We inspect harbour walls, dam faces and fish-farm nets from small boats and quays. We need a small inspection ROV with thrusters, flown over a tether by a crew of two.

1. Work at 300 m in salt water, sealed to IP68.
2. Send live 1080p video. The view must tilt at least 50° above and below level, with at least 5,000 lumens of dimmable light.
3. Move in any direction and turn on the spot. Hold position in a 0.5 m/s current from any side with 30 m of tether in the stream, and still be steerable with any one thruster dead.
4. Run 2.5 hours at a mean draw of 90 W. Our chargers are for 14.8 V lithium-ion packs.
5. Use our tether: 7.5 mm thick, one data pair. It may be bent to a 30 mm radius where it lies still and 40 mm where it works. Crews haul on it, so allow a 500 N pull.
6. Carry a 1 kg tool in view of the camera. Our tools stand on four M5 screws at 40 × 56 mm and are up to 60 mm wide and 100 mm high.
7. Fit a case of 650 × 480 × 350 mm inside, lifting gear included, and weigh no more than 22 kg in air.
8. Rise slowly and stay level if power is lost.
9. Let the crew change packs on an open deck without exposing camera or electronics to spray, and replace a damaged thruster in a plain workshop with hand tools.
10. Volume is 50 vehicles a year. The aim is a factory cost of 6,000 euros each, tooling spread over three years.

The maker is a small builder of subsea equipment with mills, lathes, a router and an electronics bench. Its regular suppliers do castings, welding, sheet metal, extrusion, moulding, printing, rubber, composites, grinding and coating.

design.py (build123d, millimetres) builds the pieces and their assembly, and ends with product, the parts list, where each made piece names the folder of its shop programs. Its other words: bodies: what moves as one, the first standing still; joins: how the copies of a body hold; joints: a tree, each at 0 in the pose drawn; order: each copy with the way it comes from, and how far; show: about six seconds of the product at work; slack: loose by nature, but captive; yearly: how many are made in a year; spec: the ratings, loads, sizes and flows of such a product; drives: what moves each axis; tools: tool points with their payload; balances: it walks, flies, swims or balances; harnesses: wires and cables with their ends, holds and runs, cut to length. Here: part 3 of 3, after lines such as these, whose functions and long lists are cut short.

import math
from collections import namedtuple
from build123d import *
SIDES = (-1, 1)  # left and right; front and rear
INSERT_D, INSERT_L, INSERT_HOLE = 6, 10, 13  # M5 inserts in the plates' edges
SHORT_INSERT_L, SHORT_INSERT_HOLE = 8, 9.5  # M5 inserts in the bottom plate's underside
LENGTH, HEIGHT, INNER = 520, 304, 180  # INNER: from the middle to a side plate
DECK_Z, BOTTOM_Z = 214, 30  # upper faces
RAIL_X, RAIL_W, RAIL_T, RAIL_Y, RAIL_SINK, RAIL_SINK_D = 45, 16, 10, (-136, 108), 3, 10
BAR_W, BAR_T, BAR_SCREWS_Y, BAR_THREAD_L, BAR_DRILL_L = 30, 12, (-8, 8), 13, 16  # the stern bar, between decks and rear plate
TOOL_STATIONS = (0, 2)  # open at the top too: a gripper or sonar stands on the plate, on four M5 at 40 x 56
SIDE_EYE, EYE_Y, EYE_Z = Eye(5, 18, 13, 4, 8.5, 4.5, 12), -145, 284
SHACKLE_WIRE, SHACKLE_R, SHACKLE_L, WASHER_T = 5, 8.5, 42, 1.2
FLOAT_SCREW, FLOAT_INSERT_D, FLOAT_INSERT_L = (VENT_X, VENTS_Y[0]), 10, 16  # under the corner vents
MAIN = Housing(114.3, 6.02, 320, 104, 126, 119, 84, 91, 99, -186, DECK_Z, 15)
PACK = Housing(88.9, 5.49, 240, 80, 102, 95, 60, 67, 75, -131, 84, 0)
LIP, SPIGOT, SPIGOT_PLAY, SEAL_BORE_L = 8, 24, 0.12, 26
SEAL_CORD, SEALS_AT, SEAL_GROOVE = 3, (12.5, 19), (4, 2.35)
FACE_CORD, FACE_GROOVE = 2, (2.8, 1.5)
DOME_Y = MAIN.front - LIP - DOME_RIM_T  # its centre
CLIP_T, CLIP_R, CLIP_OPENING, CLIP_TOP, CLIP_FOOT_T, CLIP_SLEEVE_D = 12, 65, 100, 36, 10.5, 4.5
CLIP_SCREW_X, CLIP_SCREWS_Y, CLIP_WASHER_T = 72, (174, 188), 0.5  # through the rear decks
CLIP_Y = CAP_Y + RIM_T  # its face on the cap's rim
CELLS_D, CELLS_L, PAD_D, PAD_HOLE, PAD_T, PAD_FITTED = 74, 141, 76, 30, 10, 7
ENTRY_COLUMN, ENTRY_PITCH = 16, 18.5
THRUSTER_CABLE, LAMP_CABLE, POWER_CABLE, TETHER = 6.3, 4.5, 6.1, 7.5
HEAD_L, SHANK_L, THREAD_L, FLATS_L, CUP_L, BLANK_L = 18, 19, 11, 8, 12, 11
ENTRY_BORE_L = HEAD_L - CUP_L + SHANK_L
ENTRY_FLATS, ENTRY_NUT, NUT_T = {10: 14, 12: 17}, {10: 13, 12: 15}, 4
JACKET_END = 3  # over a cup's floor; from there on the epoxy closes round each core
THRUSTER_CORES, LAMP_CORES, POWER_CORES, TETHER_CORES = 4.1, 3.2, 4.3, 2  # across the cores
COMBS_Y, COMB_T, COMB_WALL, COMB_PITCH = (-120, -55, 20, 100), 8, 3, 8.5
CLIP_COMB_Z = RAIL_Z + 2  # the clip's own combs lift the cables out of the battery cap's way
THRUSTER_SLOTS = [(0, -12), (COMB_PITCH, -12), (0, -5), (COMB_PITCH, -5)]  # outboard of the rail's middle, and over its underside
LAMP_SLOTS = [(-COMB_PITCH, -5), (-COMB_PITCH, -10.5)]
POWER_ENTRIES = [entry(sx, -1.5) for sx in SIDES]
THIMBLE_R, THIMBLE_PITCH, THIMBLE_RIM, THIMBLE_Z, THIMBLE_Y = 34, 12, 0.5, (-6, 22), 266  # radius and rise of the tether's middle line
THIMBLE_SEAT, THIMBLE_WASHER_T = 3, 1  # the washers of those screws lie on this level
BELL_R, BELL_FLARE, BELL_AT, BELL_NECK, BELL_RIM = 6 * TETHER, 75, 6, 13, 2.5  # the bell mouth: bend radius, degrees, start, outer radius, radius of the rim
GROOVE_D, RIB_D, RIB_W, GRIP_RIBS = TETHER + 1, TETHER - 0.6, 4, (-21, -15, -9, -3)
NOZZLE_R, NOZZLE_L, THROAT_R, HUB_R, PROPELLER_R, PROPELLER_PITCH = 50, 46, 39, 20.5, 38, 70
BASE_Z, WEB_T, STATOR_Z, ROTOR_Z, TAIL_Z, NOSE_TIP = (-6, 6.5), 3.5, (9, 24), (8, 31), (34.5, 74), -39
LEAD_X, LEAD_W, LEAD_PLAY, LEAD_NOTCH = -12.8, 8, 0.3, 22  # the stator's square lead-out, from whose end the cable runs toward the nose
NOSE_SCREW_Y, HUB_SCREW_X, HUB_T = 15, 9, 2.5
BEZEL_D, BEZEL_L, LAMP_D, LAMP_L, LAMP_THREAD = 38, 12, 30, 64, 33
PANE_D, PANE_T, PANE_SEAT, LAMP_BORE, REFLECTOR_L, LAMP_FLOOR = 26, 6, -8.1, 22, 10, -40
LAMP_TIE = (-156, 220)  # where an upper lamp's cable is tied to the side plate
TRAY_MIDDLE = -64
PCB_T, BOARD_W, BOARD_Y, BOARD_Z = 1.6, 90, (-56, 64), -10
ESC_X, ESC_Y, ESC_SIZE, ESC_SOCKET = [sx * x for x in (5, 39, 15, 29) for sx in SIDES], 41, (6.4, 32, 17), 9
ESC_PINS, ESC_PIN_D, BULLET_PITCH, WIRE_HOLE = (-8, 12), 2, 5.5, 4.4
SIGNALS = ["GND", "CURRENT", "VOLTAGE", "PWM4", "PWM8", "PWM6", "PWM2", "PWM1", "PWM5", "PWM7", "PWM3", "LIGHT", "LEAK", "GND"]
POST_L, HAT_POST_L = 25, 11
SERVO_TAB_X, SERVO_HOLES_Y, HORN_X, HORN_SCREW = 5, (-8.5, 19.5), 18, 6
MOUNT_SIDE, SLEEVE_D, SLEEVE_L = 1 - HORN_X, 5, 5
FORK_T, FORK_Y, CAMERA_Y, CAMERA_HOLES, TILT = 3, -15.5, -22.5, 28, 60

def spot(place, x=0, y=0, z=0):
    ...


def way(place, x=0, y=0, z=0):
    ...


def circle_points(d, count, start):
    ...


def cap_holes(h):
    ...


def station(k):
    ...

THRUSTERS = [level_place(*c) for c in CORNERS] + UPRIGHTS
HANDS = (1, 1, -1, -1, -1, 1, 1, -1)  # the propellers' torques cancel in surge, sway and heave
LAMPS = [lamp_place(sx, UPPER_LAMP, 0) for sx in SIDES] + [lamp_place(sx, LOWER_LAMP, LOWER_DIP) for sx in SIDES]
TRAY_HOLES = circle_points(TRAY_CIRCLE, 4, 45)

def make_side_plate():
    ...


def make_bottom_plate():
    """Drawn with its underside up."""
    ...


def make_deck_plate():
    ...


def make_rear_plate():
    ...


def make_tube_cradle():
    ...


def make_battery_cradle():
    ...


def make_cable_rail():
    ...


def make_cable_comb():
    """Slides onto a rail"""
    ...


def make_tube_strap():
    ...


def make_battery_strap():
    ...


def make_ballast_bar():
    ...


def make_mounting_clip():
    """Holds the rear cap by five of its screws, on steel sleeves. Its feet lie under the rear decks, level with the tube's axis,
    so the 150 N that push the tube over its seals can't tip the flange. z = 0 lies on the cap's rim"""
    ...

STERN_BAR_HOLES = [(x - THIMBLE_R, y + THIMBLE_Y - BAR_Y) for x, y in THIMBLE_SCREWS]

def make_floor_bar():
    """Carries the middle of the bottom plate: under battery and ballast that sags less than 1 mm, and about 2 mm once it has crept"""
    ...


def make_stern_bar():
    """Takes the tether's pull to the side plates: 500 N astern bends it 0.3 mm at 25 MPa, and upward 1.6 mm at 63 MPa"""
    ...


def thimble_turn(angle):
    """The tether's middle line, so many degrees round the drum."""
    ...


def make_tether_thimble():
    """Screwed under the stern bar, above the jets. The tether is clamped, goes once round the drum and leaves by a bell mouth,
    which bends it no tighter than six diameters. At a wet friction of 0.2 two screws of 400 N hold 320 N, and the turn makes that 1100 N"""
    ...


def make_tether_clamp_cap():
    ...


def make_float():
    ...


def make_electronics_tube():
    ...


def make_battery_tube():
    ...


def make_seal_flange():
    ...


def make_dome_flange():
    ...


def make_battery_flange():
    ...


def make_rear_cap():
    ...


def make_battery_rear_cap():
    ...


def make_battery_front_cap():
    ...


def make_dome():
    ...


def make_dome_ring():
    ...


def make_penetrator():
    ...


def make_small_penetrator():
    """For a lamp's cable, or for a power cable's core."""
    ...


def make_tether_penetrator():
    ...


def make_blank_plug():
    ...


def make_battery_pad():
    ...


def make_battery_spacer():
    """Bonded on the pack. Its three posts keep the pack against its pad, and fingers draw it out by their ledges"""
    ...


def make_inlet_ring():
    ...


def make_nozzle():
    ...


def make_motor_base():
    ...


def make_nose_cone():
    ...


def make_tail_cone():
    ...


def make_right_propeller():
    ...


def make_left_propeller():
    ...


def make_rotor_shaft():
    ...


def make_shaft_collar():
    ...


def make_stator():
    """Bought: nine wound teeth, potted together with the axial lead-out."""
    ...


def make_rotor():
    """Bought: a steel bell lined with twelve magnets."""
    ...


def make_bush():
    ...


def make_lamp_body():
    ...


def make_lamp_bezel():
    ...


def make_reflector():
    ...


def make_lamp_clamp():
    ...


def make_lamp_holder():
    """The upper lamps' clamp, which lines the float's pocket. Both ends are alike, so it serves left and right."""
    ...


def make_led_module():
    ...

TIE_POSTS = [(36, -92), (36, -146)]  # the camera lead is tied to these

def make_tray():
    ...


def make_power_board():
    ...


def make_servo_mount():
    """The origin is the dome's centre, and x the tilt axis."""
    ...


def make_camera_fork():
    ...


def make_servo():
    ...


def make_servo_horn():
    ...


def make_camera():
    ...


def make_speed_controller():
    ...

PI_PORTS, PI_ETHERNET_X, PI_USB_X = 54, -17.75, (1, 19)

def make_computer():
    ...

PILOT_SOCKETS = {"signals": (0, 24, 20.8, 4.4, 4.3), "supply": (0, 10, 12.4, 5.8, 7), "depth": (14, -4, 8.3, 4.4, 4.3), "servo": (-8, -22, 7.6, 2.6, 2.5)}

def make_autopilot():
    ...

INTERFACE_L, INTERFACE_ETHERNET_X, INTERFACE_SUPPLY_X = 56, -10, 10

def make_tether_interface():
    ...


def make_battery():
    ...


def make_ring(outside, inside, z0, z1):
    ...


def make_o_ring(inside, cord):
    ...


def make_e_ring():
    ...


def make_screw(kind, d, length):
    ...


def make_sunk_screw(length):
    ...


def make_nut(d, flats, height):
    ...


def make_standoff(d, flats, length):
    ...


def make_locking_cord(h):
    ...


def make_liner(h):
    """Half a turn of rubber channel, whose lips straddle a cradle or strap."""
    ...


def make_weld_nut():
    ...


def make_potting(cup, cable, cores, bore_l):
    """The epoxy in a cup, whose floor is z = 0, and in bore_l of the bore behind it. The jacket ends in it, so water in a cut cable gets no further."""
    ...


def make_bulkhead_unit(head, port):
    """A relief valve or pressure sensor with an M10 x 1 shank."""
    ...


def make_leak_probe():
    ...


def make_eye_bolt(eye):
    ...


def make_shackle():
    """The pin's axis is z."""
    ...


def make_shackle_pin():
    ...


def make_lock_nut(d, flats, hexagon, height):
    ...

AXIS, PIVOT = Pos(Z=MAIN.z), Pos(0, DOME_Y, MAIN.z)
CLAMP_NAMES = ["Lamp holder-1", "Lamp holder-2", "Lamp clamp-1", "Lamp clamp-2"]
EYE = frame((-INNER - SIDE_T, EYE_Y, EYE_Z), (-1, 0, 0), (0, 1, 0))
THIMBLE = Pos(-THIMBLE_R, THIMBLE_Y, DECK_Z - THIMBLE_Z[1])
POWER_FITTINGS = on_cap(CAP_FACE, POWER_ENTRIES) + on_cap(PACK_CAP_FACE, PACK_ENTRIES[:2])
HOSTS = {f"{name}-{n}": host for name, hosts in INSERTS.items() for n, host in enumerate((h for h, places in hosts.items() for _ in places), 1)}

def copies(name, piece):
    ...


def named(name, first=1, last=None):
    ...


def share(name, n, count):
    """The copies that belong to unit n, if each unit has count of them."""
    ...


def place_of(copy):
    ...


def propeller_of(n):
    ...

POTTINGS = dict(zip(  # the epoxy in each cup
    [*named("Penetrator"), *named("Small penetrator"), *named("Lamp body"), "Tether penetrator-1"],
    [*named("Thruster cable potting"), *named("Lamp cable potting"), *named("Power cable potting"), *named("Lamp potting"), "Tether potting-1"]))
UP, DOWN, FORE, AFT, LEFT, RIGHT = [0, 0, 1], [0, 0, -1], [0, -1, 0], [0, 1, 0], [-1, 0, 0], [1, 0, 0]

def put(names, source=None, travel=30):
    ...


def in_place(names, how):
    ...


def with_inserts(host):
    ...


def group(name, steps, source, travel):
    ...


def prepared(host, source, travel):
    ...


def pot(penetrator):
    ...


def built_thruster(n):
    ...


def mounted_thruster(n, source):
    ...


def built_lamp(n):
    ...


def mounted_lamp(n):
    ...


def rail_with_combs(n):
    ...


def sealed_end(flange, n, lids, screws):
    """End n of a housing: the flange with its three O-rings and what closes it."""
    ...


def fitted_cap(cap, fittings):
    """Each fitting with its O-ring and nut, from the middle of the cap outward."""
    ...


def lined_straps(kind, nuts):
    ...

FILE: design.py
BATTERY_STEPS = [
    put("Battery tube-1"),
    *group("battery front end", sealed_end("Battery flange-1", 1, ["Battery front cap-1"], named("Cap screw", 8, 13)), FORE, 40),
    *group("pack", [put("Battery-1"), put("Battery pad-1", FORE), in_place(named("Battery band"), "wound"), put("Battery spacer-1", AFT)], AFT, 240),
    *[pot(penetrator) for penetrator in named("Small penetrator", 5)],
    fitted_cap("Battery rear cap-1", [*named("Small penetrator", 7), "Relief valve-2"]),
    *group("battery rear end", sealed_end("Battery flange-2", 2, ["@Battery rear cap-1 with fittings"], named("Cap screw", 14)), AFT, 40),
    in_place(named("Battery locking cord"), "threaded"),
]
CAMERA_STEPS = [
    *with_inserts("Servo mount-1"), put(["Servo-1", "Servo horn-1"], RIGHT), put(named("Servo screw"), RIGHT),
    *group("camera on its fork", [put("Camera fork-1"), put("Camera-1", FORE), put(named("Camera screw"), FORE)], FORE, 40),
    put(named("Horn screw"), RIGHT), put("Tilt sleeve-1", LEFT), put("Tilt screw-1", LEFT),
]
CORE_STEPS = [
    put("Seal flange-1"), in_place(share("Radial O-ring", 2, 2), "opened"), put("Face O-ring-2", AFT),
    *prepared("Tray-1", FORE, 30), put(named("Tray screw"), FORE, 15), put("Leak probe-1", UP, 5),
    *group("power board", [put("Power board-1"), put(named("Speed controller"), UP)], UP, 80),
    put(named("Board screw", 1, 2), UP), put(named("Interface standoff"), UP),
    put("Computer-1", UP, 70), put(named("Autopilot standoff"), UP), put("Autopilot-1", UP, 50), put(named("Autopilot screw"), UP),
    put("Tether interface-1", UP, 50), put(named("Board screw", 3), UP),
    *group("camera tilt", CAMERA_STEPS, FORE, 40), put(named("Mount screw"), FORE, 15),
]
BED_STEPS = [
    *with_inserts("Tube cradle-1"), *rail_with_combs(1), *rail_with_combs(2), put(named("Rail screw", 1, 2), DOWN),
    *prepared("Tube cradle-2", UP, 30), put(named("Rail screw", 3), DOWN),
]
THIMBLE_STEPS = [*with_inserts("Tether thimble-1"), put("Tether clamp cap-1", DOWN), put(named("Tether screw"), DOWN)]
ORDER = [
    *with_inserts("Bottom plate-1"), *[step for host in named("Battery cradle") for step in prepared(host, UP, 30)], put(named("Cradle screw"), DOWN),
    put("Floor bar-1", DOWN), put(named("Ballast screw", 1, 2), DOWN),
    put(named("Battery liner", 1, 2), UP, 60), *group("battery housing", BATTERY_STEPS, UP, 60), *lined_straps("Battery", []), put(named("Strap screw"), UP),
    put("Side plate-1", LEFT), put([*named("Frame screw", 1, 4), "Anchor screw-1"], LEFT),
    *group("tube bed", BED_STEPS, UP, 170), put(named("Frame screw", 5, 8), LEFT),
    put("Side plate-2", RIGHT), put([*named("Frame screw", 15, 22), "Anchor screw-4"], RIGHT), put(named("Tube liner", 1, 2), UP, 70),
    *[step for n in range(1, 9) for step in built_thruster(n)], *[step for n in range(1, 5) for step in built_lamp(n)],
    {"group": "thimble", "steps": THIMBLE_STEPS}, pot("Tether penetrator-1"),
    *[step for n in range(1, 5) for step in group(f"deck {n}", [*with_inserts(f"Deck plate-{n}"), *mounted_thruster(n, DOWN)], FORE if n < 3 else AFT, 130)],
    put(named("Frame screw", 9, 12), LEFT), put(named("Frame screw", 23, 26), RIGHT),
    {"group": "clip", "steps": with_inserts("Mounting clip-1")}, {"put": ["@clip"], "path": [[0, -35, 0], [0, 0, 170]]}, put(named("Deck screw"), UP),
    *[step for n in range(5, 9) for step in mounted_thruster(n, UP)],
    fitted_cap("Rear cap-1", [*named("Penetrator"), *named("Small penetrator", 1, 6), "Tether penetrator-1", "Blank plug-1", "Pressure sensor-1", "Relief valve-1"]),
    {"put": ["@Rear cap-1 with fittings"], "path": [[0, -30, 0], [0, 0, 170]]},
    {"group": "electronics core", "steps": CORE_STEPS}, {"put": ["@electronics core"], "path": [[0, -30, 0], [0, 0, 170]]},
    put(named("Clip sleeve"), AFT), put(named("Clip washer"), AFT), put(named("Clip screw"), AFT), put("Cap screw-7", AFT),
    put("Stern bar-1", AFT, 60), put(named("Anchor screw", 2, 3), LEFT), put(named("Anchor screw", 5, 6), RIGHT),
    *prepared("Rear plate-1", AFT, 60), put(named("Frame screw", 13, 14), LEFT), put(named("Frame screw", 27, 28), RIGHT),
    put("Electronics tube-1", FORE, 400), *group("dome end", sealed_end("Dome flange-1", 1, ["Dome-1", "Dome ring-1"], named("Cap screw", 1, 6)), FORE, 110),
    in_place(named("Locking cord"), "threaded"), *lined_straps("Tube", ["Strap nut"]), put(named("Tube strap screw"), DOWN, 60),
    *group("float", [put("Float-1"), put(named("Float insert"), DOWN)], UP, 110),  # the upper lamps' cables slip into its pockets from the side
    put(named("Float screw"), DOWN, 200), *[step for n in range(1, 5) for step in mounted_lamp(n)],
    put("Eye bolt-1", LEFT), put("Eye washer-1", RIGHT, 15), put("Eye nut-1", RIGHT, 15), put("Shackle-1", UP, 70), put("Shackle pin-1", LEFT),
    put("@thimble", AFT, 60), put(named("Thimble washer"), DOWN), put(named("Thimble screw"), DOWN, 40),
    put(named("Ballast bar"), DOWN), put(named("Ballast screw", 3), DOWN),
]

# ---------------------------------------------------------------- wiring
# Rails
#   VBAT, VBUS  14.8 V from the battery by 8.4 mm2 PTFE cores; 6 A on average, capped by the autopilot at 40 A, or 90 A for ten seconds.
#               The pack's protection board guards the cores (50 A lasting) and resets; its slow 100 A fuse is for a dead short
#   VM1 to VM8  14.8 V from VBUS: 15 A each lasting, 18 A at full thrust, 25 A at peak. A controller limits itself to 30 A,
#               three quarters of its fuse (F11 to F18, 40 A), so only a shorted controller blows that
#   VLAMP1, 2   14.8 V 2 A each (2.5 A from an empty pack) from VBUS through F1 and F3 (4 A)
#   VLOGIC      14.8 V 1 A from VBUS through F2 (3 A)
#   +5V         2 A from the converter U1 (3 A)
# Loads and sensors
#   thrusters 1 to 8   a speed controller each on VM1 to VM8, 3 x 1.3 mm2 cable with PTFE cores; they stop when the pilot disarms or the tether's link is lost
#   lamps 1 to 4       J2 to J5, left on VLAMP1 and right on VLAMP2, dimmed by LIGHT, 3 x 0.34 mm2 cable
#   tether interface   J8 on VLOGIC; Ethernet to the computer, one pair of the tether to the surface
#   autopilot          J7 on +5V, which it hands on to the computer; signals by J6
#   tilt servo         the autopilot's servo header, its own lead
#   pressure sensor    the autopilot's I2C socket, its own lead
#   camera             the computer's USB port, four twisted wires
#   leak probe         J9, its own lead
# The battery's XT90 plug is the main switch. The cap draws straight aft, tips face up past the bottom plate's end and lies aside behind the frame,
# on one and a half turns of spare lead. The pack then follows by its spacer and is unplugged in the open. The leads outside can't reach a propeller.

# A cable's way on the right side: (first comb, length and points up to it, from the clip's comb to the cap, inside the tube)
THRUSTER_WAYS = [
    (0, [190, (140, -173, 126), (136, -162, 102), (108, -158, 96), (66, -160, 112)], [148, (32, 210, 178)], [58.2]),
    (3, [215, (140, 173, 126), (130, 150, 110), (106, 105, 114), (80, 70, 122)], [134, (42, 208, 172)], [56.7, (35, 105, 214)]),
    (1, [148, (108, -111, 190), (80, -112, 156), (54, -94, 134)], [124, (30, 204, 170)], [57]),
    (4, [118, (108, 111, 190), (84, 112, 166), (62, 122, 147)], [116, (42, 203, 165)], [59.8]),
]
LAMP_WAYS = [
    (0, [68, (165, -162, 248), "tie", 202, (160, -154, 186), (110, -150, 168), (58, -152, 142)], [148, (35, 210, 188)], [156, (37, 60, 235), (37, 20, 236)]),
    (0, [207, (125, -168, 58), (62, -170, 84), (40, -160, 118)], [168, (27, 214, 190)], [184, (29, 60, 245), (29, 5, 245)]),
]
BULLET_Y, COIL_R, TO_CLIP = 84, 23, 55
HELD_AT, CORES_HELD_AT = CUP_L - 1, 1 - ENTRY_BORE_L  # in a cup, and at the end of its shank


def potted(copy, z=HELD_AT):
    return {"by": copy, "at": spot(place_of(copy), z=z), "along": way(place_of(copy), z=1), "after": copy}


def jacket_end(potting):
    return {"by": "strip", "at": spot(place_of(potting), z=JACKET_END), "along": way(place_of(potting), z=1)}


def bare_cores(cores, size, start, stop):
    return [[net, f"{start}.{a}", f"{stop}.{b}", f"{size} {colour}", amps] for net, a, b, colour, amps in cores]


def end(copy, by, at, out, row=None, **more):
    """An end on a bought unit, given in that unit's own coordinates."""
    place = place_of(copy)
    return {"on": copy, "by": by, "at": spot(place, *at), "out": way(place, *out), **({"row": way(place, *row)} if row else {}), **more}


def board_end(ref, **more):
    return {"board": "Power board-1", "ref": ref, **more}


def pilot_end(socket, by):
    x, y, _, _, height = PILOT_SOCKETS[socket]
    return end("Autopilot-1", by, (x, y, PCB_T + height), UP, LEFT if socket == "signals" else RIGHT)


def outboard_cable(name, n, slots, ways, unit, plug, potting, cable, core, gland=None):
    """The cable of thruster or lamp n: along its slot of the combs into its penetrator, from where its cores go on alone to the plug."""
    k, side = divmod(n - 1, 2)
    (x, z), (start, to_comb, to_cap, (inside, *points)) = slots[k], ways[k]
    combs, last, sunk = share("Cable comb", side + 1, len(COMBS_Y))[start:], len(COMBS_Y), HELD_AT - JACKET_END
    holds = {f"c{i}": {"by": comb, "at": spot(place_of(comb), x, 0, z), "along": AFT} for i, comb in enumerate(combs, start)}
    holds[f"c{last}"] = {"by": "Mounting clip-1", "at": [SIDES[side] * (RAIL_X + x), CLIP_Y + COMB_T / 2, CLIP_COMB_Z + z], "along": AFT}
    holds["cap"], holds["shank"] = potted(potting), potted(potting, CORES_HELD_AT)
    along = [word for i in range(start + 1, last + 1) for word in (COMBS_Y[i] - COMBS_Y[i - 1] if i < last else TO_CLIP, f"c{i}")]
    run = [*to_comb, f"c{start}", *along, *to_cap, "cap", sunk, "jacket", JACKET_END - CORES_HELD_AT, "shank", inside, *points, "plug"]
    ends, wires = {"unit": unit, "plug": plug, "jacket": jacket_end(potting)}, bare_cores(cable["cores"], core, "plug", "jacket")
    if "tie" in run:
        holds["tie"] = {"tie": f"Side plate-{side + 1}", "at": [SIDES[side] * (INNER - 3), *LAMP_TIE], "along": UP, "after": f"Lamp screw-{2 * n}"}
    if gland:
        holds["gland"], ends["far jacket"] = potted(gland), jacket_end(gland)
        holds[f"c{start}"]["after"] = f"Lamp screw-{2 * n}"  # open until the lamp is mounted
        run = [LAMP_L + LAMP_FLOOR - CUP_L + JACKET_END, "far jacket", sunk, "gland", *run]
        wires += bare_cores(cable["cores"], core, "far jacket", "unit")
    return {"name": f"{name} {n}", "after": "Cap screw-7", "ends": ends, "holds": holds, "wires": wires,
            "runs": [["unit", *[[SIDES[side] * p[0], *p[1:]] if isinstance(p, tuple) else p for p in run]]],
            "cables": [{**cable, "from": "jacket", "to": "far jacket" if gland else "unit"}]}


def thruster_cable(n):
    """Its bullets pass the cap's hole and the nut one by one, so a thruster is changed with its cable."""
    plug = end(f"Speed controller-{n}", "bullet", (0, ESC_SIZE[1] / 2 + ESC_SOCKET, ESC_SIZE[2] / 2), AFT, UP,
               pitch=BULLET_PITCH, amps=30, fitted_in_place=True, keyed="coloured and numbered sleeves")
    cores = [[f"M{n}{phase}", pin, pin, colour, 12.2] for pin, phase, colour in zip("123", "UVW", ("blue", "green", "white"))]  # rms at 15 A
    return outboard_cable("Thruster", n, THRUSTER_SLOTS, THRUSTER_WAYS, end(f"Stator-{n}", "lead", (LEAD_X, 0, BASE_Z[0]), DOWN), plug,
                          f"Thruster cable potting-{n}", {"kind": "3x1.3 PTFE PUR cable", "d": THRUSTER_CABLE, "cores": cores}, "1.3 mm2 PTFE")


def lamp_cable(n):
    plug, gland = board_end(f"J{n + 1}", fitted_in_place=True, keyed="any lamp may take any socket"), f"Lamp potting-{n}"
    cores = [[f"VLAMP{2 - n % 2}", "1", "1", "red", 1.25], ["GND", "2", "2", "black", 1.25], ["LIGHT", "3", "3", "yellow", 0.01]]
    return outboard_cable("Lamp", n, LAMP_SLOTS, LAMP_WAYS, end(f"LED module-{n}", "lead", (0, 0, LAMP_FLOOR), DOWN, after=gland), plug,
                          f"Lamp cable potting-{n}", {"kind": "3x0.34 PUR cable", "d": LAMP_CABLE, "cores": cores}, "0.34 mm2", gland)


POLES = [(-1, "plus", "VBAT", "red", 2), (1, "minus", "GND", "black", 1)]  # side, name, net, colour, pin of the XT90 and of J1
POWER_CORE = "8.4 mm2 flex PTFE"


def bullets(out, other, **more):
    """6.5 mm bullets, which pass the rear cap's holes and the nuts."""
    return {pole: {"by": "bullet", "at": [sx * ENTRY_COLUMN, BULLET_Y, MAIN.z + POWER_ENTRIES[0][1]], "out": out, "mates": f"{other}.{pole}",
                   "after": "Cap screw-7", "keyed": "pin on plus, socket on minus", "amps": 120, "mm2": 10, **more} for sx, pole, *_ in POLES}


def battery_lead():
    """Two single-core cables whose PUR jackets run through the sea from cup to cup; in the housings their cores go on alone."""
    ends = {"xt90": end("Battery-1", "XT90", (0, 0, CELLS_L + 4), UP, RIGHT, fitted_in_place=True, after="@pack"), **bullets(AFT, "Board lead", fitted_in_place=True)}
    holds, runs, wires, cables = {}, [], [], []
    for k, (sx, pole, net, colour, pin) in enumerate(POLES, 1):
        for cup, potting in ((f"{pole} low", f"Power cable potting-{k + 2}"), (f"{pole} high", f"Power cable potting-{k}")):
            holds[f"{cup} cup"], ends[cup] = potted(potting), jacket_end(potting)
        coil = [[x, 74 + 1.5 * i, PACK.z + z] for i, (x, z) in enumerate((2 * circle_points(2 * COIL_R, 8, 270 - 90 * sx))[:13])]
        shank = [spot(POWER_FITTINGS[k + 1], z=-depth) for depth in (SHANK_L + 6, SHANK_L, SHANK_L / 2, 0)]
        runs += [["xt90", 300, *coil, *shank, f"{pole} low", HELD_AT - JACKET_END, f"{pole} low cup"],
                 {"via": [f"{pole} low cup", 220, [sx * (ENTRY_COLUMN - 2), 232, 108], [sx * (ENTRY_COLUMN - 2), 218, 166], f"{pole} high cup"], "cover": "braid"},
                 [f"{pole} high cup", HELD_AT - JACKET_END, f"{pole} high", 62.5 + JACKET_END, pole]]
        wires += [[net, a, b, f"{POWER_CORE} {colour}", 40] for a, b in ((f"xt90.{pin}", f"{pole} low.1"), (f"{pole} high.1", f"{pole}.1"))]
        cables.append({"kind": "1x8.4 PTFE flex PUR cable", "d": POWER_CABLE, "from": f"{pole} low", "to": f"{pole} high", "cores": [[net, "1", "1", colour, 40]]})
    return {"name": "Battery lead", "after": "Cap screw-7", "ends": ends, "holds": holds, "runs": runs, "wires": wires, "cables": cables}

def tether():
    """From its penetrator in a slack S down to the thimble's clamp, once round the drum and out of the bell mouth.

    Only its vehicle end: 100 to 300 m more lead to the surface
    """
    potting, cores = "Tether potting-1", [["LINE_A", "1", "1", "blue", 0.05], ["LINE_B", "2", "2", "white", 0.05]]
    holds = {"shank": potted(potting, CORES_HELD_AT), "seal": potted(potting),
             "clamp": {"by": "Tether clamp cap-1", "at": spot(THIMBLE, THIMBLE_R, sum(GRIP_RIBS) / len(GRIP_RIBS)), "along": AFT},
             "throat": {"by": "Tether thimble-1", "at": spot(THIMBLE, THIMBLE_R, BELL_AT / 2, THIMBLE_PITCH), "along": AFT}}
    ends = {"modem": end("Tether interface-1", "screw", (0, INTERFACE_L / 2, PCB_T + 3), AFT, RIGHT, pitch=3.5, after="Cap screw-7"),
            "jacket": jacket_end(potting), "surface": {"by": "open", "at": [-70, 350, 5], "out": RIGHT}}
    runs = [{"via": ["modem", 75, "shank", JACKET_END - CORES_HELD_AT, "jacket"], "cover": "twisted"},
            ["jacket", HELD_AT - JACKET_END, "seal", 97, "clamp", 229, *[spot(THIMBLE, *thimble_turn(a)) for a in range(0, 360, 15)], "throat",
             290, [0, 322, 176], [-4, 346, 100], [-22, 350, 26], "surface"]]
    return {"name": "Tether", "after": "Thimble screw-1", "ends": ends, "holds": holds, "runs": runs, "wires": bare_cores(cores, "0.14 mm2", "modem", "jacket"),
            "cables": [{"kind": "2x0.14 twisted pair, aramid, water-blocked, yellow PUR cable", "d": TETHER, "from": "jacket", "to": "surface", "cores": cores}]}


def lead(name, a, b, via, wires, holds=None, cover=None):
    """A lead inside the tube: (net, pin, pin, wire, amps) from end a to end b."""
    return {"name": name, "after": "Mount screw-1", "ends": {"a": a, "b": b}, "holds": holds or {},
            "runs": [{"via": ["a", *via, "b"], **({"cover": cover} if cover else {})}],
            "wires": [[net, f"a.{i}", f"b.{j}", wire, amps] for net, i, j, wire, amps in wires]}


def straight(size, *cores):
    return [(net, pin, pin, f"{size} {colour}", amps) for pin, (net, colour, amps) in enumerate(cores, 1)]


HARNESSES = [
    *[thruster_cable(n) for n in range(1, len(THRUSTERS) + 1)],
    *[lamp_cable(n) for n in range(1, len(LAMPS) + 1)],
    battery_lead(),
    {"name": "Board lead", "after": "Mount screw-1", "ends": {"pads": board_end("J1", after="Speed controller-1"), **bullets(FORE, "Battery lead")},
     "runs": [["pads", 66, pole] for _, pole, *_ in POLES],
     "wires": [[net, f"pads.{pin}", f"{pole}.1", f"{POWER_CORE} {colour}", 40] for _, pole, net, colour, pin in POLES]},
    tether(),
    {"name": "Ethernet", "after": "Mount screw-1",
     "ends": {"a": end("Computer-1", "RJ45", (PI_ETHERNET_X, PI_PORTS, PCB_T + 7), AFT, RIGHT),
              "b": end("Tether interface-1", "RJ45", (INTERFACE_ETHERNET_X, -INTERFACE_L / 2, PCB_T + 7), FORE, RIGHT)},
     "runs": [["a", 39, "b"]], "cables": [{"kind": "Cat6 slim patch cable", "d": 2.8, "from": "a", "to": "b"}]},
    lead("Signals", board_end("J6"), pilot_end("signals", "JST GH 14"), [80, [0, -54, 232], [0, -78, 244]],
         straight("AWG28", *[(net, "black" if net == "GND" else "white", 0.01) for net in SIGNALS])),
    lead("5 V supply", board_end("J7"), pilot_end("supply", "JST XH 4"), [115, [2, -44, 238], [0, -78, 254], [0, -106, 250]],
         straight("AWG22", *[("GND", "black", 1)] * 2, *[("+5V", "red", 1)] * 2)),
    lead("Interface supply", board_end("J8"), end("Tether interface-1", "JST XH 2", (INTERFACE_SUPPLY_X, -INTERFACE_L / 2, PCB_T + 3), FORE, RIGHT), [28],
         straight("AWG22", ("VLOGIC", "red", 0.2), ("GND", "black", 0.2))),
    lead("Pressure sensor lead", end("Pressure sensor-1", "lead", (0, 0, -SHANK_L), DOWN, RIGHT, pitch=1), pilot_end("depth", "JST GH 4"),
         [230, [2, 122, 200], [6, 110, 226], [8, 85, 250], [14, 0, 250], "t", 80, [15, -112, 249]],
         straight("AWG28", ("+3V3", "red", 0.01), ("SCL", "green", 0.01), ("SDA", "white", 0.01), ("GND", "black", 0.01)),
         {"t": {"by": "tape", "on": "Tray-1", "at": [16, TRAY_MIDDLE + 2, MAIN.z + 40.8], "along": AFT}}, "twisted"),
    lead("Leak probe lead", end("Leak probe-1", "lead", (0, 9, 1.5), AFT, RIGHT, pitch=1.2), board_end("J9"), [135, [-15, -100, 175], [-33, -77, 198], [-35, -60, 222]],
         straight("AWG26", ("PROBE", "white", 0.01), ("GND", "black", 0.01)), cover="twisted"),
    lead("Servo lead", end("Servo-1", "lead", (-8, 13, 6), UP, RIGHT, pitch=1), pilot_end("servo", "Dupont 3"), [70, [-8, -178, 243], [-8, -156, 251]],
         straight("AWG26", ("GND", "brown", 0.4), ("+5V", "red", 0.4), ("TILT", "orange", 0.01)), cover="bonded"),
    lead("Camera lead", end("Camera-1", "JST SH 4", (16, CAMERA_Y + 1.5, 0), RIGHT, UP), end("Computer-1", "USB-A", (PI_USB_X[1], PI_PORTS, PCB_T + 12), AFT, RIGHT),
         [85, [30, DOME_Y - 12, MAIN.z], [32, DOME_Y + 12, MAIN.z], "t2", 55, "t1", 85, [37, -50, 220], [29, -34, 224]],
         straight("AWG28 silicone", ("+5V", "red", 0.2), ("USB_DM", "white", 0.01), ("USB_DP", "green", 0.01), ("GND", "black", 0.2)),
         {f"t{k}": {"tie": "Tray-1", "at": [x, y, MAIN.z + 3.5], "along": AFT} for k, (x, y) in enumerate(TIE_POSTS, 1)}, "twisted"),
]

# ---------------------------------------------------------------- assembly and product

if __name__ == "__main__":
    assembly = Compound(children=[
        *copies("Bottom plate", make_bottom_plate()),  # Bottom plate
        *copies("Side plate", make_side_plate()),  # Side plate
        *copies("Deck plate", make_deck_plate()),  # Deck plate
        *copies("Rear plate", make_rear_plate()),  # Rear plate
        *copies("Tube cradle", make_tube_cradle()),  # Tube cradle
        *copies("Battery cradle", make_battery_cradle()),  # Battery cradle
        *copies("Cable rail", make_cable_rail()),  # Cable rail
        *copies("Cable comb", make_cable_comb()),  # Cable comb
        *copies("Float", make_float()),  # Float
        *copies("Tube strap", make_tube_strap()),  # Tube strap
        *copies("Battery strap", make_battery_strap()),  # Battery strap
        *copies("Ballast bar", make_ballast_bar()),  # Ballast bar
        *copies("Mounting clip", make_mounting_clip()),  # Mounting clip
        *copies("Stern bar", make_stern_bar()),  # Stern bar
        *copies("Floor bar", make_floor_bar()),  # Floor bar
        *copies("Tether thimble", make_tether_thimble()),  # Tether thimble
        *copies("Tether clamp cap", make_tether_clamp_cap()),  # Tether clamp cap
        *copies("Electronics tube", make_electronics_tube()),  # Electronics tube
        *copies("Seal flange", make_seal_flange()),  # Seal flange
        *copies("Dome flange", make_dome_flange()),  # Dome flange
        *copies("Dome", make_dome()),  # Dome
        *copies("Dome ring", make_dome_ring()),  # Dome ring
        *copies("Rear cap", make_rear_cap()),  # Rear cap
        *copies("Battery tube", make_battery_tube()),  # Battery tube
        *copies("Battery flange", make_battery_flange()),  # Battery flange
        *copies("Battery front cap", make_battery_front_cap()),  # Battery front cap
        *copies("Battery rear cap", make_battery_rear_cap()),  # Battery rear cap
        *copies("Battery pad", make_battery_pad()),  # Battery pad
        *copies("Battery spacer", make_battery_spacer()),  # Battery spacer
        *copies("Penetrator", make_penetrator()),  # Penetrator
        *copies("Small penetrator", make_small_penetrator()),  # Small penetrator
        *copies("Tether penetrator", make_tether_penetrator()),  # Tether penetrator
        *copies("Blank plug", make_blank_plug()),  # Blank plug
        *copies("Nozzle", make_nozzle()),  # Nozzle
        *copies("Inlet ring", make_inlet_ring()),  # Inlet ring
        *copies("Motor base", make_motor_base()),  # Motor base
        *copies("Nose cone", make_nose_cone()),  # Nose cone
        *copies("Tail cone", make_tail_cone()),  # Tail cone
        *copies("Right propeller", make_right_propeller()),  # Right propeller
        *copies("Left propeller", make_left_propeller()),  # Left propeller
        *copies("Rotor shaft", make_rotor_shaft()),  # Rotor shaft
        *copies("Shaft collar", make_shaft_collar()),  # Shaft collar
        *copies("Lamp body", make_lamp_body()),  # Lamp body
        *copies("Lamp bezel", make_lamp_bezel()),  # Lamp bezel
        *copies("Reflector", make_reflector()),  # Reflector
        *copies("Lamp holder", make_lamp_holder()),  # Lamp holder
        *copies("Lamp clamp", make_lamp_clamp()),  # Lamp clamp
        *copies("Tray", make_tray()),  # Tray
        *copies("Power board", make_power_board()),  # Power board
        *copies("Servo mount", make_servo_mount()),  # Servo mount
        *copies("Camera fork", make_camera_fork()),  # Camera fork
        *copies("Stator", make_stator()),  # Stator
        *copies("Rotor", make_rotor()),  # Rotor
        *copies("Shaft ring", make_e_ring()),  # Shaft ring
        *copies("Bush", make_bush()),  # Bush
        *copies("LED module", make_led_module()),  # LED module
        *copies("Lamp window", make_ring(PANE_D, 0, 0, PANE_T)),  # Lamp window
        *copies("Battery", make_battery()),  # Battery
        *copies("Speed controller", make_speed_controller()),  # Speed controller
        *copies("Computer", make_computer()),  # Computer
        *copies("Autopilot", make_autopilot()),  # Autopilot
        *copies("Tether interface", make_tether_interface()),  # Tether interface
        *copies("Camera", make_camera()),  # Camera
        *copies("Servo", make_servo()),  # Servo
        *copies("Servo horn", make_servo_horn()),  # Servo horn
        *copies("Pressure sensor", make_bulkhead_unit(12, 4)),  # Pressure sensor
        *copies("Relief valve", make_bulkhead_unit(22, 7)),  # Relief valve
        *copies("Leak probe", make_leak_probe()),  # Leak probe
        *copies("Radial O-ring", make_o_ring(99, SEAL_CORD)),  # Radial O-ring
        *copies("Face O-ring", make_o_ring(MAIN.face_ring, FACE_CORD)),  # Face O-ring
        *copies("Battery radial O-ring", make_o_ring(75, SEAL_CORD)),  # Battery radial O-ring
        *copies("Battery face O-ring", make_o_ring(PACK.face_ring, FACE_CORD)),  # Battery face O-ring
        *copies("Penetrator O-ring", make_o_ring(11, 1.5)),  # Penetrator O-ring
        *copies("Tether O-ring", make_o_ring(13, 1.5)),  # Tether O-ring
        *copies("Lamp O-ring", make_o_ring(25.5, 1.5)),  # Lamp O-ring
        *copies("Locking cord", make_locking_cord(MAIN)),  # Locking cord
        *copies("Battery locking cord", make_locking_cord(PACK)),  # Battery locking cord
        *copies("Tube liner", make_liner(MAIN)),  # Tube liner
        *copies("Battery liner", make_liner(PACK)),  # Battery liner
        *copies("Battery band", make_ring(CELLS_D + 4, CELLS_D, 0, 20)),  # Battery band
        *copies("Thruster cable potting", make_potting(10, THRUSTER_CABLE, THRUSTER_CORES, ENTRY_BORE_L)),  # Thruster cable potting
        *copies("Lamp cable potting", make_potting(10, LAMP_CABLE, LAMP_CORES, ENTRY_BORE_L)),  # Lamp cable potting
        *copies("Lamp potting", make_potting(10, LAMP_CABLE, LAMP_CORES, LAMP_L + LAMP_FLOOR - CUP_L)),  # Lamp potting
        *copies("Power cable potting", make_potting(10, POWER_CABLE, POWER_CORES, 0)),  # Power cable potting
        *copies("Tether potting", make_potting(12, TETHER, TETHER_CORES, ENTRY_BORE_L)),  # Tether potting
        *copies("Penetrator nut", make_nut(10, ENTRY_NUT[10], NUT_T)),  # Penetrator nut
        *copies("Tether nut", make_nut(12, ENTRY_NUT[12], NUT_T)),  # Tether nut
        *copies("Eye bolt", make_eye_bolt(SIDE_EYE)),  # Eye bolt
        *copies("Eye washer", make_ring(15, 5.3, 0, WASHER_T)),  # Eye washer
        *copies("Eye nut", make_lock_nut(5, 8, 4.7, 6.2)),  # Eye nut
        *copies("Thimble screw", make_screw("button", 5, 30)),  # Thimble screw
        *copies("Thimble washer", make_ring(10, 5.3, 0, THIMBLE_WASHER_T)),  # Thimble washer
        *copies("Shackle", make_shackle()),  # Shackle
        *copies("Shackle pin", make_shackle_pin()),  # Shackle pin
        *copies("Float insert", make_ring(FLOAT_INSERT_D, 5, -FLOAT_INSERT_L, 0)),  # Float insert
        *copies("Frame insert", make_ring(INSERT_D, 5, -INSERT_L, 0)),  # Frame insert
        *copies("Station insert", make_ring(INSERT_D, 5, -SHORT_INSERT_L, 0)),  # Station insert
        *copies("Clamp insert", make_ring(5, 4, -8, 0)),  # Clamp insert
        *copies("Small insert", make_ring(4, 3, -6, 0)),  # Small insert
        *copies("Computer insert", make_ring(3.5, 2.5, -4, 0)),  # Computer insert
        *copies("Frame screw", make_screw("button", 5, 16)),  # Frame screw
        *copies("Rail screw", make_screw("button", 5, 16)),  # Rail screw
        *copies("Anchor screw", make_screw("button", 5, 20)),  # Anchor screw
        *copies("Float screw", make_screw("button", 5, 20)),  # Float screw
        *copies("Cradle screw", make_screw("button", 5, 20)),  # Cradle screw
        *copies("Deck screw", make_screw("button", 5, 20)),  # Deck screw
        *copies("Ballast screw", make_sunk_screw(20)),  # Ballast screw
        *copies("Strap screw", make_screw("button", 5, 10)),  # Strap screw
        *copies("Tube strap screw", make_screw("button", 5, 50)),  # Tube strap screw
        *copies("Strap nut", make_weld_nut()),  # Strap nut
        *copies("Tether screw", make_screw("button", 4, 20)),  # Tether screw
        *copies("Lamp screw", make_screw("button", 4, 30)),  # Lamp screw
        *copies("Thruster screw", make_screw("button", 3, 16)),  # Thruster screw
        *copies("Propeller screw", make_screw("button", 3, 6)),  # Propeller screw
        *copies("Board screw", make_screw("button", 3, 6)),  # Board screw
        *copies("Cap screw", make_screw("cap", 3, 12)),  # Cap screw
        *copies("Clip screw", make_screw("cap", 3, 25)),  # Clip screw
        *copies("Clip washer", make_ring(7, 3.2, 0, CLIP_WASHER_T)),  # Clip washer
        *copies("Clip sleeve", make_ring(CLIP_SLEEVE_D, 3.2, 0, CLIP_T)),  # Clip sleeve
        *copies("Tray screw", make_screw("cap", 3, 10)),  # Tray screw
        *copies("Autopilot screw", make_screw("cap", 2.5, 6)),  # Autopilot screw
        *copies("Horn screw", make_screw("cap", 2, 6)),  # Horn screw
        *copies("Nozzle screw", make_screw("pan", 2.9, 9.5)),  # Nozzle screw
        *copies("Comb screw", make_screw("pan", 2.9, 9.5)),  # Comb screw
        *copies("Mount screw", make_screw("pan", 2.9, 9.5)),  # Mount screw
        *copies("Servo screw", make_screw("pan", 2.2, 6.5)),  # Servo screw
        *copies("Camera screw", make_screw("pan", 2.2, 6.5)),  # Camera screw
        *copies("Tilt screw", make_screw("cap", 2.5, 8)),  # Tilt screw
        *copies("Tilt sleeve", make_ring(SLEEVE_D, 2.7, 0, SLEEVE_L)),  # Tilt sleeve
        *copies("Interface standoff", make_standoff(3, 5.5, POST_L)),  # Interface standoff
        *copies("Autopilot standoff", make_standoff(2.5, 5, HAT_POST_L)),  # Autopilot standoff
        *copies("Collar set screw", make_ring(3, 0, -3, 0)),  # Collar set screw
    ])

HDPE, NYLON = ("HDPE", "black plastic"), ("PA12", "black plastic")
ANODISED, STAINLESS = ("aluminium 6061-T6", "#1b1c1e anodised"), ("stainless steel 316", "stainless steel")
MOTOR = "frameless flooded outrunner brushless motor, 490 Kv, 20 V 25 A 350 W, sensorless"
SERVO = "metal-geared micro servo with potentiometer, 5 V, 0.2 N m"


def made(folder, material, finish, **more):
    return {"folder": folder, "material": material, "finish": finish, **more}


def bought(name, material, finish, **more):
    return {"bought": name, "material": material, "finish": finish, **more}


def screw(name):
    return bought(name, *STAINLESS)


def locked(name):
    """A screw that turns or is shaken. Liquid thread lock would crack the nozzles and the dome."""
    return screw(f"{name} with nylon lock patch")


def thread(male, d, pitch, start, end, at=(0, 0)):
    return {"male": male, "d": d, "pitch": pitch, "from": [*at, start], "to": [*at, end]}


def shank_thread(size):
    return thread(True, size, 1, THREAD_L - SHANK_L, -SHANK_L)


def bar_threads(screws):
    return [{"male": False, "d": 5, "pitch": 0.8, "from": [sx * INNER, y, 0], "to": [sx * (INNER - BAR_THREAD_L), y, 0]} for sx in SIDES for y in screws]


def standoff(d, pitch, length):
    return bought(f"hexagon standoff M{d} x {length}, male to female", *STAINLESS, threads=[thread(True, d, pitch, 0, -6), thread(False, d, pitch, length, length - 6)])


UNITS = range(1, len(THRUSTERS) + 1)


def thrust(turns, **others):
    return {"move": {**{f"propeller {n}": -360 * t * hand for n, t, hand in zip(UNITS, turns, HANDS)}, **others}}


product = {
    "name": "Eight-thruster underwater inspection ROV",
    "yearly": 50,
    "pieces": {
        "Bottom plate": made("bottom_plate", *HDPE),
        "Side plate": made("side_plate", *HDPE),
        "Deck plate": made("deck_plate", *HDPE),
        "Rear plate": made("rear_plate", *HDPE),
        "Tube cradle": made("tube_cradle", *HDPE),
        "Battery cradle": made("battery_cradle", *HDPE),
        "Cable rail": made("cable_rail", *HDPE),
        "Cable comb": made("cable_comb", *NYLON),
        "Float": made("float", "foam", "#f2b91e paint"),  # HCP 50 under a coat of polyurethane paint
        "Tube strap": made("tube_strap", *STAINLESS),
        "Battery strap": made("battery_strap", *STAINLESS),
        "Ballast bar": made("ballast_bar", *STAINLESS),
        "Mounting clip": made("mounting_clip", *NYLON),
        "Stern bar": made("stern_bar", *ANODISED, threads=[*bar_threads(BAR_SCREWS_Y), *[thread(False, 5, 0.8, -BAR_T / 2, BAR_T / 2, at) for at in STERN_BAR_HOLES]]),
        "Floor bar": made("floor_bar", *ANODISED, threads=bar_threads([0])),
        "Tether thimble": made("tether_thimble", *NYLON),
        "Tether clamp cap": made("tether_clamp_cap", *NYLON),
        "Electronics tube": made("electronics_tube", *ANODISED),
        "Seal flange": made("seal_flange", *ANODISED, threads=[*[thread(False, 3, 0.5, LIP, 0, at) for at in cap_holes(MAIN)], *[thread(False, 3, 0.5, -SPIGOT, 7.5 - SPIGOT, at) for at in TRAY_HOLES]]),
        "Dome flange": made("dome_flange", *ANODISED, threads=[thread(False, 3, 0.5, LIP, 0, at) for at in cap_holes(MAIN)]),
        "Dome": bought("optical dome port for 4 inch housings, 5 mm wall", "acrylic", "clear"),
        "Dome ring": made("dome_ring", *ANODISED),
        "Rear cap": made("rear_cap", *ANODISED),
        "Battery tube": made("battery_tube", *ANODISED),
        "Battery flange": made("battery_flange", *ANODISED, threads=[thread(False, 3, 0.5, LIP, 0, at) for at in cap_holes(PACK)]),
        "Battery front cap": made("battery_front_cap", *ANODISED),
        "Battery rear cap": made("battery_rear_cap", *ANODISED),
        "Battery pad": made("battery_pad", "foam", "dark grey foam"),  # at its free thickness, as are the liners and O-rings
        "Battery spacer": made("battery_spacer", *NYLON),
        "Penetrator": made("penetrator", *ANODISED, threads=[shank_thread(10)]),
        "Small penetrator": made("small_penetrator", *ANODISED, threads=[shank_thread(10)]),
        "Tether penetrator": made("tether_penetrator", *ANODISED, threads=[shank_thread(12)]),
        "Blank plug": made("blank_plug", *ANODISED, threads=[shank_thread(10)]),
        "Nozzle": made("nozzle", "PC", "black plastic"),
        "Inlet ring": made("inlet_ring", "PC", "black plastic"),
        "Motor base": made("motor_base", *NYLON),
        "Nose cone": made("nose_cone", *NYLON),
        "Tail cone": made("tail_cone", *NYLON),
        "Right propeller": made("right_propeller", *NYLON),
        "Left propeller": made("left_propeller", *NYLON),
        "Rotor shaft": made("rotor_shaft", *STAINLESS),
        "Shaft collar": made("shaft_collar", *STAINLESS),
        "Lamp body": made("lamp_body", *ANODISED, threads=[thread(True, LAMP_THREAD, 1, -2.3, 2 - BEZEL_L)]),
        "Lamp bezel": made("lamp_bezel", *ANODISED, threads=[thread(False, LAMP_THREAD, 1, -BEZEL_L, -4)]),
        "Reflector": made("reflector", "aluminium 6061-T6", "aluminium"),
        "Lamp holder": made("lamp_holder", *NYLON),
        "Lamp clamp": made("lamp_clamp", *NYLON),
        "Tray": made("tray", *NYLON),
        "Power board": made("power_board", "FR4", "green plastic"),
        "Servo mount": made("servo_mount", *NYLON),
        "Camera fork": made("camera_fork", *NYLON),
        "Stator": bought(MOTOR, "copper", "#1f6b3a paint", grams=58),
        "Rotor": bought(MOTOR, "stainless steel 430", "stainless steel", grams=56,
                        threads=[thread(False, 3, 0.5, ROTOR_Z[1], ROTOR_Z[1] - 4, (s * HUB_SCREW_X, 0)) for s in SIDES]),
        "Shaft ring": bought("DIN6799 4", *STAINLESS),
        "Bush": bought("flanged plastic sleeve bearing 5 x 7 x 7, for use under water", "acetal (POM)", "grey plastic", grams=0.3),
        "LED module": bought("LED lamp module 1500 lm 15 W, with driver for 10 to 20 V, PWM input and thermal cut-back", "aluminium 6061-T6", "white plastic", grams=16),
        "Lamp window": bought("borosilicate sight glass 26 x 6", "glass", "clear", grams=7),
        "Battery": bought("lithium-ion battery 4S6P 14.8 V 15.6 Ah, with protection board for 50 A lasting and 120 A for 15 s, slow 100 A fuse, thermistor and anti-spark XT90 socket", "PVC", "blue plastic", grams=1150),
        "Speed controller": bought("reversible speed controller module 30 A, 7 to 26 V, with current limit and 3.5 mm bullet sockets", "FR4", "blue plastic", grams=10),
        "Computer": bought("Raspberry Pi 4 B, 5 V 6 W, with heat sink", "FR4", "green plastic", grams=50),
        "Autopilot": bought("autopilot HAT with IMU, compass and 16 PWM outputs, 5 V 1 W", "FR4", "blue plastic", grams=25),
        "Tether interface": bought("tether interface module, Ethernet over one pair, 7 to 28 V 3 W", "FR4", "blue plastic", grams=30),
        "Camera": bought("low-light USB camera module 1080p with M12 lens, 5 V 1 W", "FR4", "dark grey plastic", grams=14),
        "Servo": bought(SERVO, "ABS", "black plastic", grams=11),
        "Servo horn": bought(SERVO, "aluminium 6061-T6", "aluminium", grams=2,
                             threads=[{"male": False, "d": 2, "pitch": 0.4, "from": [HORN_X, 0, s * HORN_SCREW], "to": [HORN_X - 3, 0, s * HORN_SCREW]} for s in SIDES]),
        "Pressure sensor": bought("pressure and temperature sensor 100 bar, I2C, M10 bulkhead", *ANODISED, grams=12, threads=[shank_thread(10)]),
        "Relief valve": bought("vent and pressure relief valve, M10 bulkhead", *ANODISED, grams=15, threads=[shank_thread(10)]),
        "Leak probe": bought("self-adhesive leak sensor probe", "FR4", "white plastic", grams=1),
        "Radial O-ring": bought("ORING 99x3", "rubber NBR", "black rubber"),
        "Face O-ring": bought("ORING 99x2", "rubber NBR", "black rubber"),
        "Battery radial O-ring": bought("ORING 75x3", "rubber NBR", "black rubber"),
        "Battery face O-ring": bought("ORING 75x2", "rubber NBR", "black rubber"),
        "Penetrator O-ring": bought("ORING 11x1.5", "rubber NBR", "black rubber"),
        "Tether O-ring": bought("ORING 13x1.5", "rubber NBR", "black rubber"),
        "Lamp O-ring": bought("ORING 25.5x1.5", "rubber NBR", "black rubber"),
        "Locking cord": bought("nylon locking cord 2 x 330 with handle", "PA6", "white plastic"),
        "Battery locking cord": bought("nylon locking cord 2 x 255 with handle", "PA6", "white plastic"),
        "Tube liner": bought("ribbed solid EPDM channel liner for 12 mm straps, 3 thick, 185 long", "rubber EPDM", "black rubber"),
        "Battery liner": bought("ribbed solid EPDM channel liner for 12 mm straps, 3 thick, 141 long", "rubber EPDM", "black rubber"),
        "Battery band": bought("self-adhesive foam tape 20 x 2", "foam", "dark grey foam"),
        # The epoxy is bought liquid and cures in its cup
        "Thruster cable potting": bought("marine epoxy potting round a 6.3 mm cable", "resin", "black plastic", grams=1.4),
        "Lamp cable potting": bought("marine epoxy potting round a 4.5 mm cable", "resin", "black plastic", grams=1.2),
        "Lamp potting": bought("marine epoxy potting round a 4.5 mm cable, in a lamp", "resin", "black plastic", grams=1.1),
        "Power cable potting": bought("marine epoxy potting round a 6.1 mm cable", "resin", "black plastic", grams=0.8),
        "Tether potting": bought("marine epoxy potting round a 7.5 mm cable", "resin", "black plastic", grams=2.4),
        "Penetrator nut": bought("gland lock nut M10x1, 13 across flats", "aluminium 6061-T6", "aluminium", threads=[thread(False, 10, 1, 0, NUT_T)]),
        "Tether nut": bought("gland lock nut M12x1, 15 across flats", "aluminium 6061-T6", "aluminium", threads=[thread(False, 12, 1, 0, NUT_T)]),
        "Eye bolt": bought("eye bolt M5x18", *STAINLESS, threads=[thread(True, 5, 0.8, 0, -SIDE_EYE.length)]),
        "Eye washer": bought("large washer 5.3 x 15 x 1.2", *STAINLESS),
        "Eye nut": screw("ISO7040 M5"),
        "Thimble screw": locked("ISO7380 M5x30"),
        "Thimble washer": screw("ISO7089 M5"),
        "Shackle": bought("long D shackle 5 mm", *STAINLESS, threads=[thread(False, 5, 0.8, 2 - SHACKLE_R, -2 - SHACKLE_R)]),
        "Shackle pin": bought("shackle pin M5", *STAINLESS, threads=[thread(True, 5, 0.8, 3 - SHACKLE_R, -2 - SHACKLE_R)]),
        "Float insert": bought("bond-in threaded insert M5, 10 x 16", *STAINLESS, threads=[thread(False, 5, 0.8, 0, -FLOAT_INSERT_L)]),
        "Frame insert": screw("INSERT M5x10"),
        "Station insert": screw("INSERT M5x8"),
        "Clamp insert": screw("INSERT M4x8"),
        "Small insert": screw("INSERT M3x6"),
        "Computer insert": screw("INSERT M2.5x4"),
        "Frame screw": locked("ISO7380 M5x16"),
        "Rail screw": locked("ISO7380 M5x16"),
        "Anchor screw": locked("ISO7380 M5x20"),
        "Float screw": locked("ISO7380 M5x20"),
        "Cradle screw": locked("ISO7380 M5x20"),
        "Deck screw": locked("ISO7380 M5x20"),
        "Ballast screw": locked("ISO10642 M5x20"),
        "Strap screw": locked("ISO7380 M5x10"),
        "Tube strap screw": locked("ISO7380 M5x50"),
        "Strap nut": bought("hexagon weld nut DIN 929 M5", *STAINLESS, threads=[thread(False, 5, 0.8, -0.7, 3.3)]),
        "Tether screw": locked("ISO7380 M4x20"),
        "Lamp screw": locked("ISO7380 M4x30"),
        "Thruster screw": locked("ISO7380 M3x16"),
        "Propeller screw": locked("ISO7380 M3x6"),
        "Board screw": screw("ISO7380 M3x6"),
        "Cap screw": screw("ISO4762 M3x12"),
        "Clip screw": locked("ISO4762 M3x25"),
        "Clip washer": screw("ISO7089 M3"),
        "Clip sleeve": bought("spacer sleeve 3.2 x 4.5 x 12", *STAINLESS),
        "Tray screw": screw("ISO4762 M3x10"),
        "Autopilot screw": screw("ISO4762 M2.5x6"),
        "Horn screw": locked("ISO4762 M2x6"),
        "Nozzle screw": screw("TAPPING 2.9x9.5"),
        "Comb screw": screw("TAPPING 2.9x9.5"),
        "Mount screw": screw("TAPPING 2.9x9.5"),
        "Servo screw": screw("TAPPING 2.2x6.5"),
        "Camera screw": screw("TAPPING 2.2x6.5"),
        "Tilt screw": locked("ISO4762 M2.5x8"),
        "Tilt sleeve": bought("spacer sleeve 2.7 x 5 x 5", *STAINLESS),
        "Interface standoff": standoff(3, 0.5, POST_L),
        "Autopilot standoff": standoff(2.5, 0.45, HAT_POST_L),
        "Collar set screw": locked("ISO4026 M3x3"),
    },
    "bodies": {
        "hull": ["Bottom plate-1"],
        **{f"rotor {n}": [f"Rotor-{n}", f"Rotor shaft-{n}", f"Shaft ring-{n}", f"Shaft collar-{n}", f"Collar set screw-{n}", propeller_of(n), *share("Propeller screw", n, 2)] for n in UNITS},
        "shackle": ["Shackle-1", "Shackle pin-1"],
        "camera": ["Camera fork-1", "Camera-1", "Servo horn-1", *named("Horn screw"), *named("Camera screw")],
    },
    "joins": [
        *[[insert, host, "press"] for insert, host in HOSTS.items()],  # knurled, and pressed in hot
        *[[insert, "Float-1", "glue"] for insert in named("Float insert")],
        *[[f"Stator-{n}", f"Motor base-{n}", "glue"] for n in UNITS],
        *[[bush, f"Motor base-{n}", "press"] for n in UNITS for bush in share("Bush", n, 2)],
        *[[f"Rotor shaft-{n}", f"Rotor-{n}", "press"] for n in UNITS],
        *[[nut, f"Tube strap-{n}", "weld"] for n in (1, 2) for nut in share("Strap nut", n, 2)],  # projection welded, before the strap is passivated
        *[[potting, cup, "glue"] for cup, potting in POTTINGS.items()],
        *[[copy, "Battery-1", "glue"] for copy in (*named("Battery band"), "Battery pad-1", "Battery spacer-1")],
        *[[body, collar, "clamp"] for body, collar in zip(named("Lamp body"), CLAMP_NAMES)],
        ["Leak probe-1", "Tray-1", "glue"],
        *[[controller, "Power board-1", "solder"] for controller in named("Speed controller")],
    ],
    "joints": [
        *[{"name": f"propeller {n}", "type": "hinge", "on": "hull", "moves": f"rotor {n}", "at": spot(at, z=NOZZLE_L / 2), "axis": way(at, z=1)} for n, at in zip(UNITS, THRUSTERS)],
        {"name": "camera tilt", "type": "hinge", "on": "hull", "moves": "camera", "at": spot(PIVOT), "axis": RIGHT, "range": [-TILT, TILT]},  # limited by the autopilot
        # The shackle hangs in its eye and can swing any way
        {"name": "shackle swing", "type": "hinge", "on": "hull", "moves": "shackle", "at": spot(EYE, z=SIDE_EYE.out + SIDE_EYE.r), "axis": AFT, "slack": True},
    ],
    "drives": [  # 490 Kv is 0.0195 N m an amp: 15 A without end, 25 A at most; full thrust takes 0.35 N m
        *[{"joint": f"propeller {n}", "by": [f"Stator-{n}", f"Rotor-{n}"], "rated": 0.29, "peak": 0.48, "speed": 3800 * 6} for n in UNITS],
        {"joint": "camera tilt", "by": ["Servo-1", "Servo horn-1"], "rated": 0.07, "peak": 0.2, "speed": 400},
    ],
    # A gripper or sonar stands on the bottom plate, with 70 x 120 mm of room between the lamps' cables and under the dome.
    # Up to four bars come off the front stations for it, and the others move aft
    "tools": [{"on": "Bottom plate-1", "at": [0, station(sum(TOOL_STATIONS) / 2), BOTTOM_Z], "payload_kg": 1}],
    "balances": True,  # it swims
    "harnesses": HARNESSES,
    "order": ORDER,
    "show": [
        {**thrust((0, 0, 0, 0, 3, 3, 3, 3)), "seconds": 1.2, "steady": True},
        {"light": True, "seconds": 0.5},
        {**thrust((-3, -3, 3, 3, 4, 4, 4, 4), **{"camera tilt": TILT}), "seconds": 1.5},
        {**thrust((0, -6, 0, 6, 5, 5, 5, 5), **{"camera tilt": -TILT}), "seconds": 1.8},
        {**thrust((3, -9, 3, 3, 2, 2, 2, 2), **{"camera tilt": 0}), "seconds": 1.5},
    ],
    "spec": {"size": [390, 520, 290], "grams": 16000, "depth_m": 300, "volts": 14.8, "watts": 90, "run_hours": 2.5, "ip": 68, "use": "outdoor, wet, salt water", "rpm": 3800,
             "loads": [{"on": "Tether thimble-1", "newtons": 500, "way": AFT, "at": spot(THIMBLE, *thimble_turn(315))}]},
}
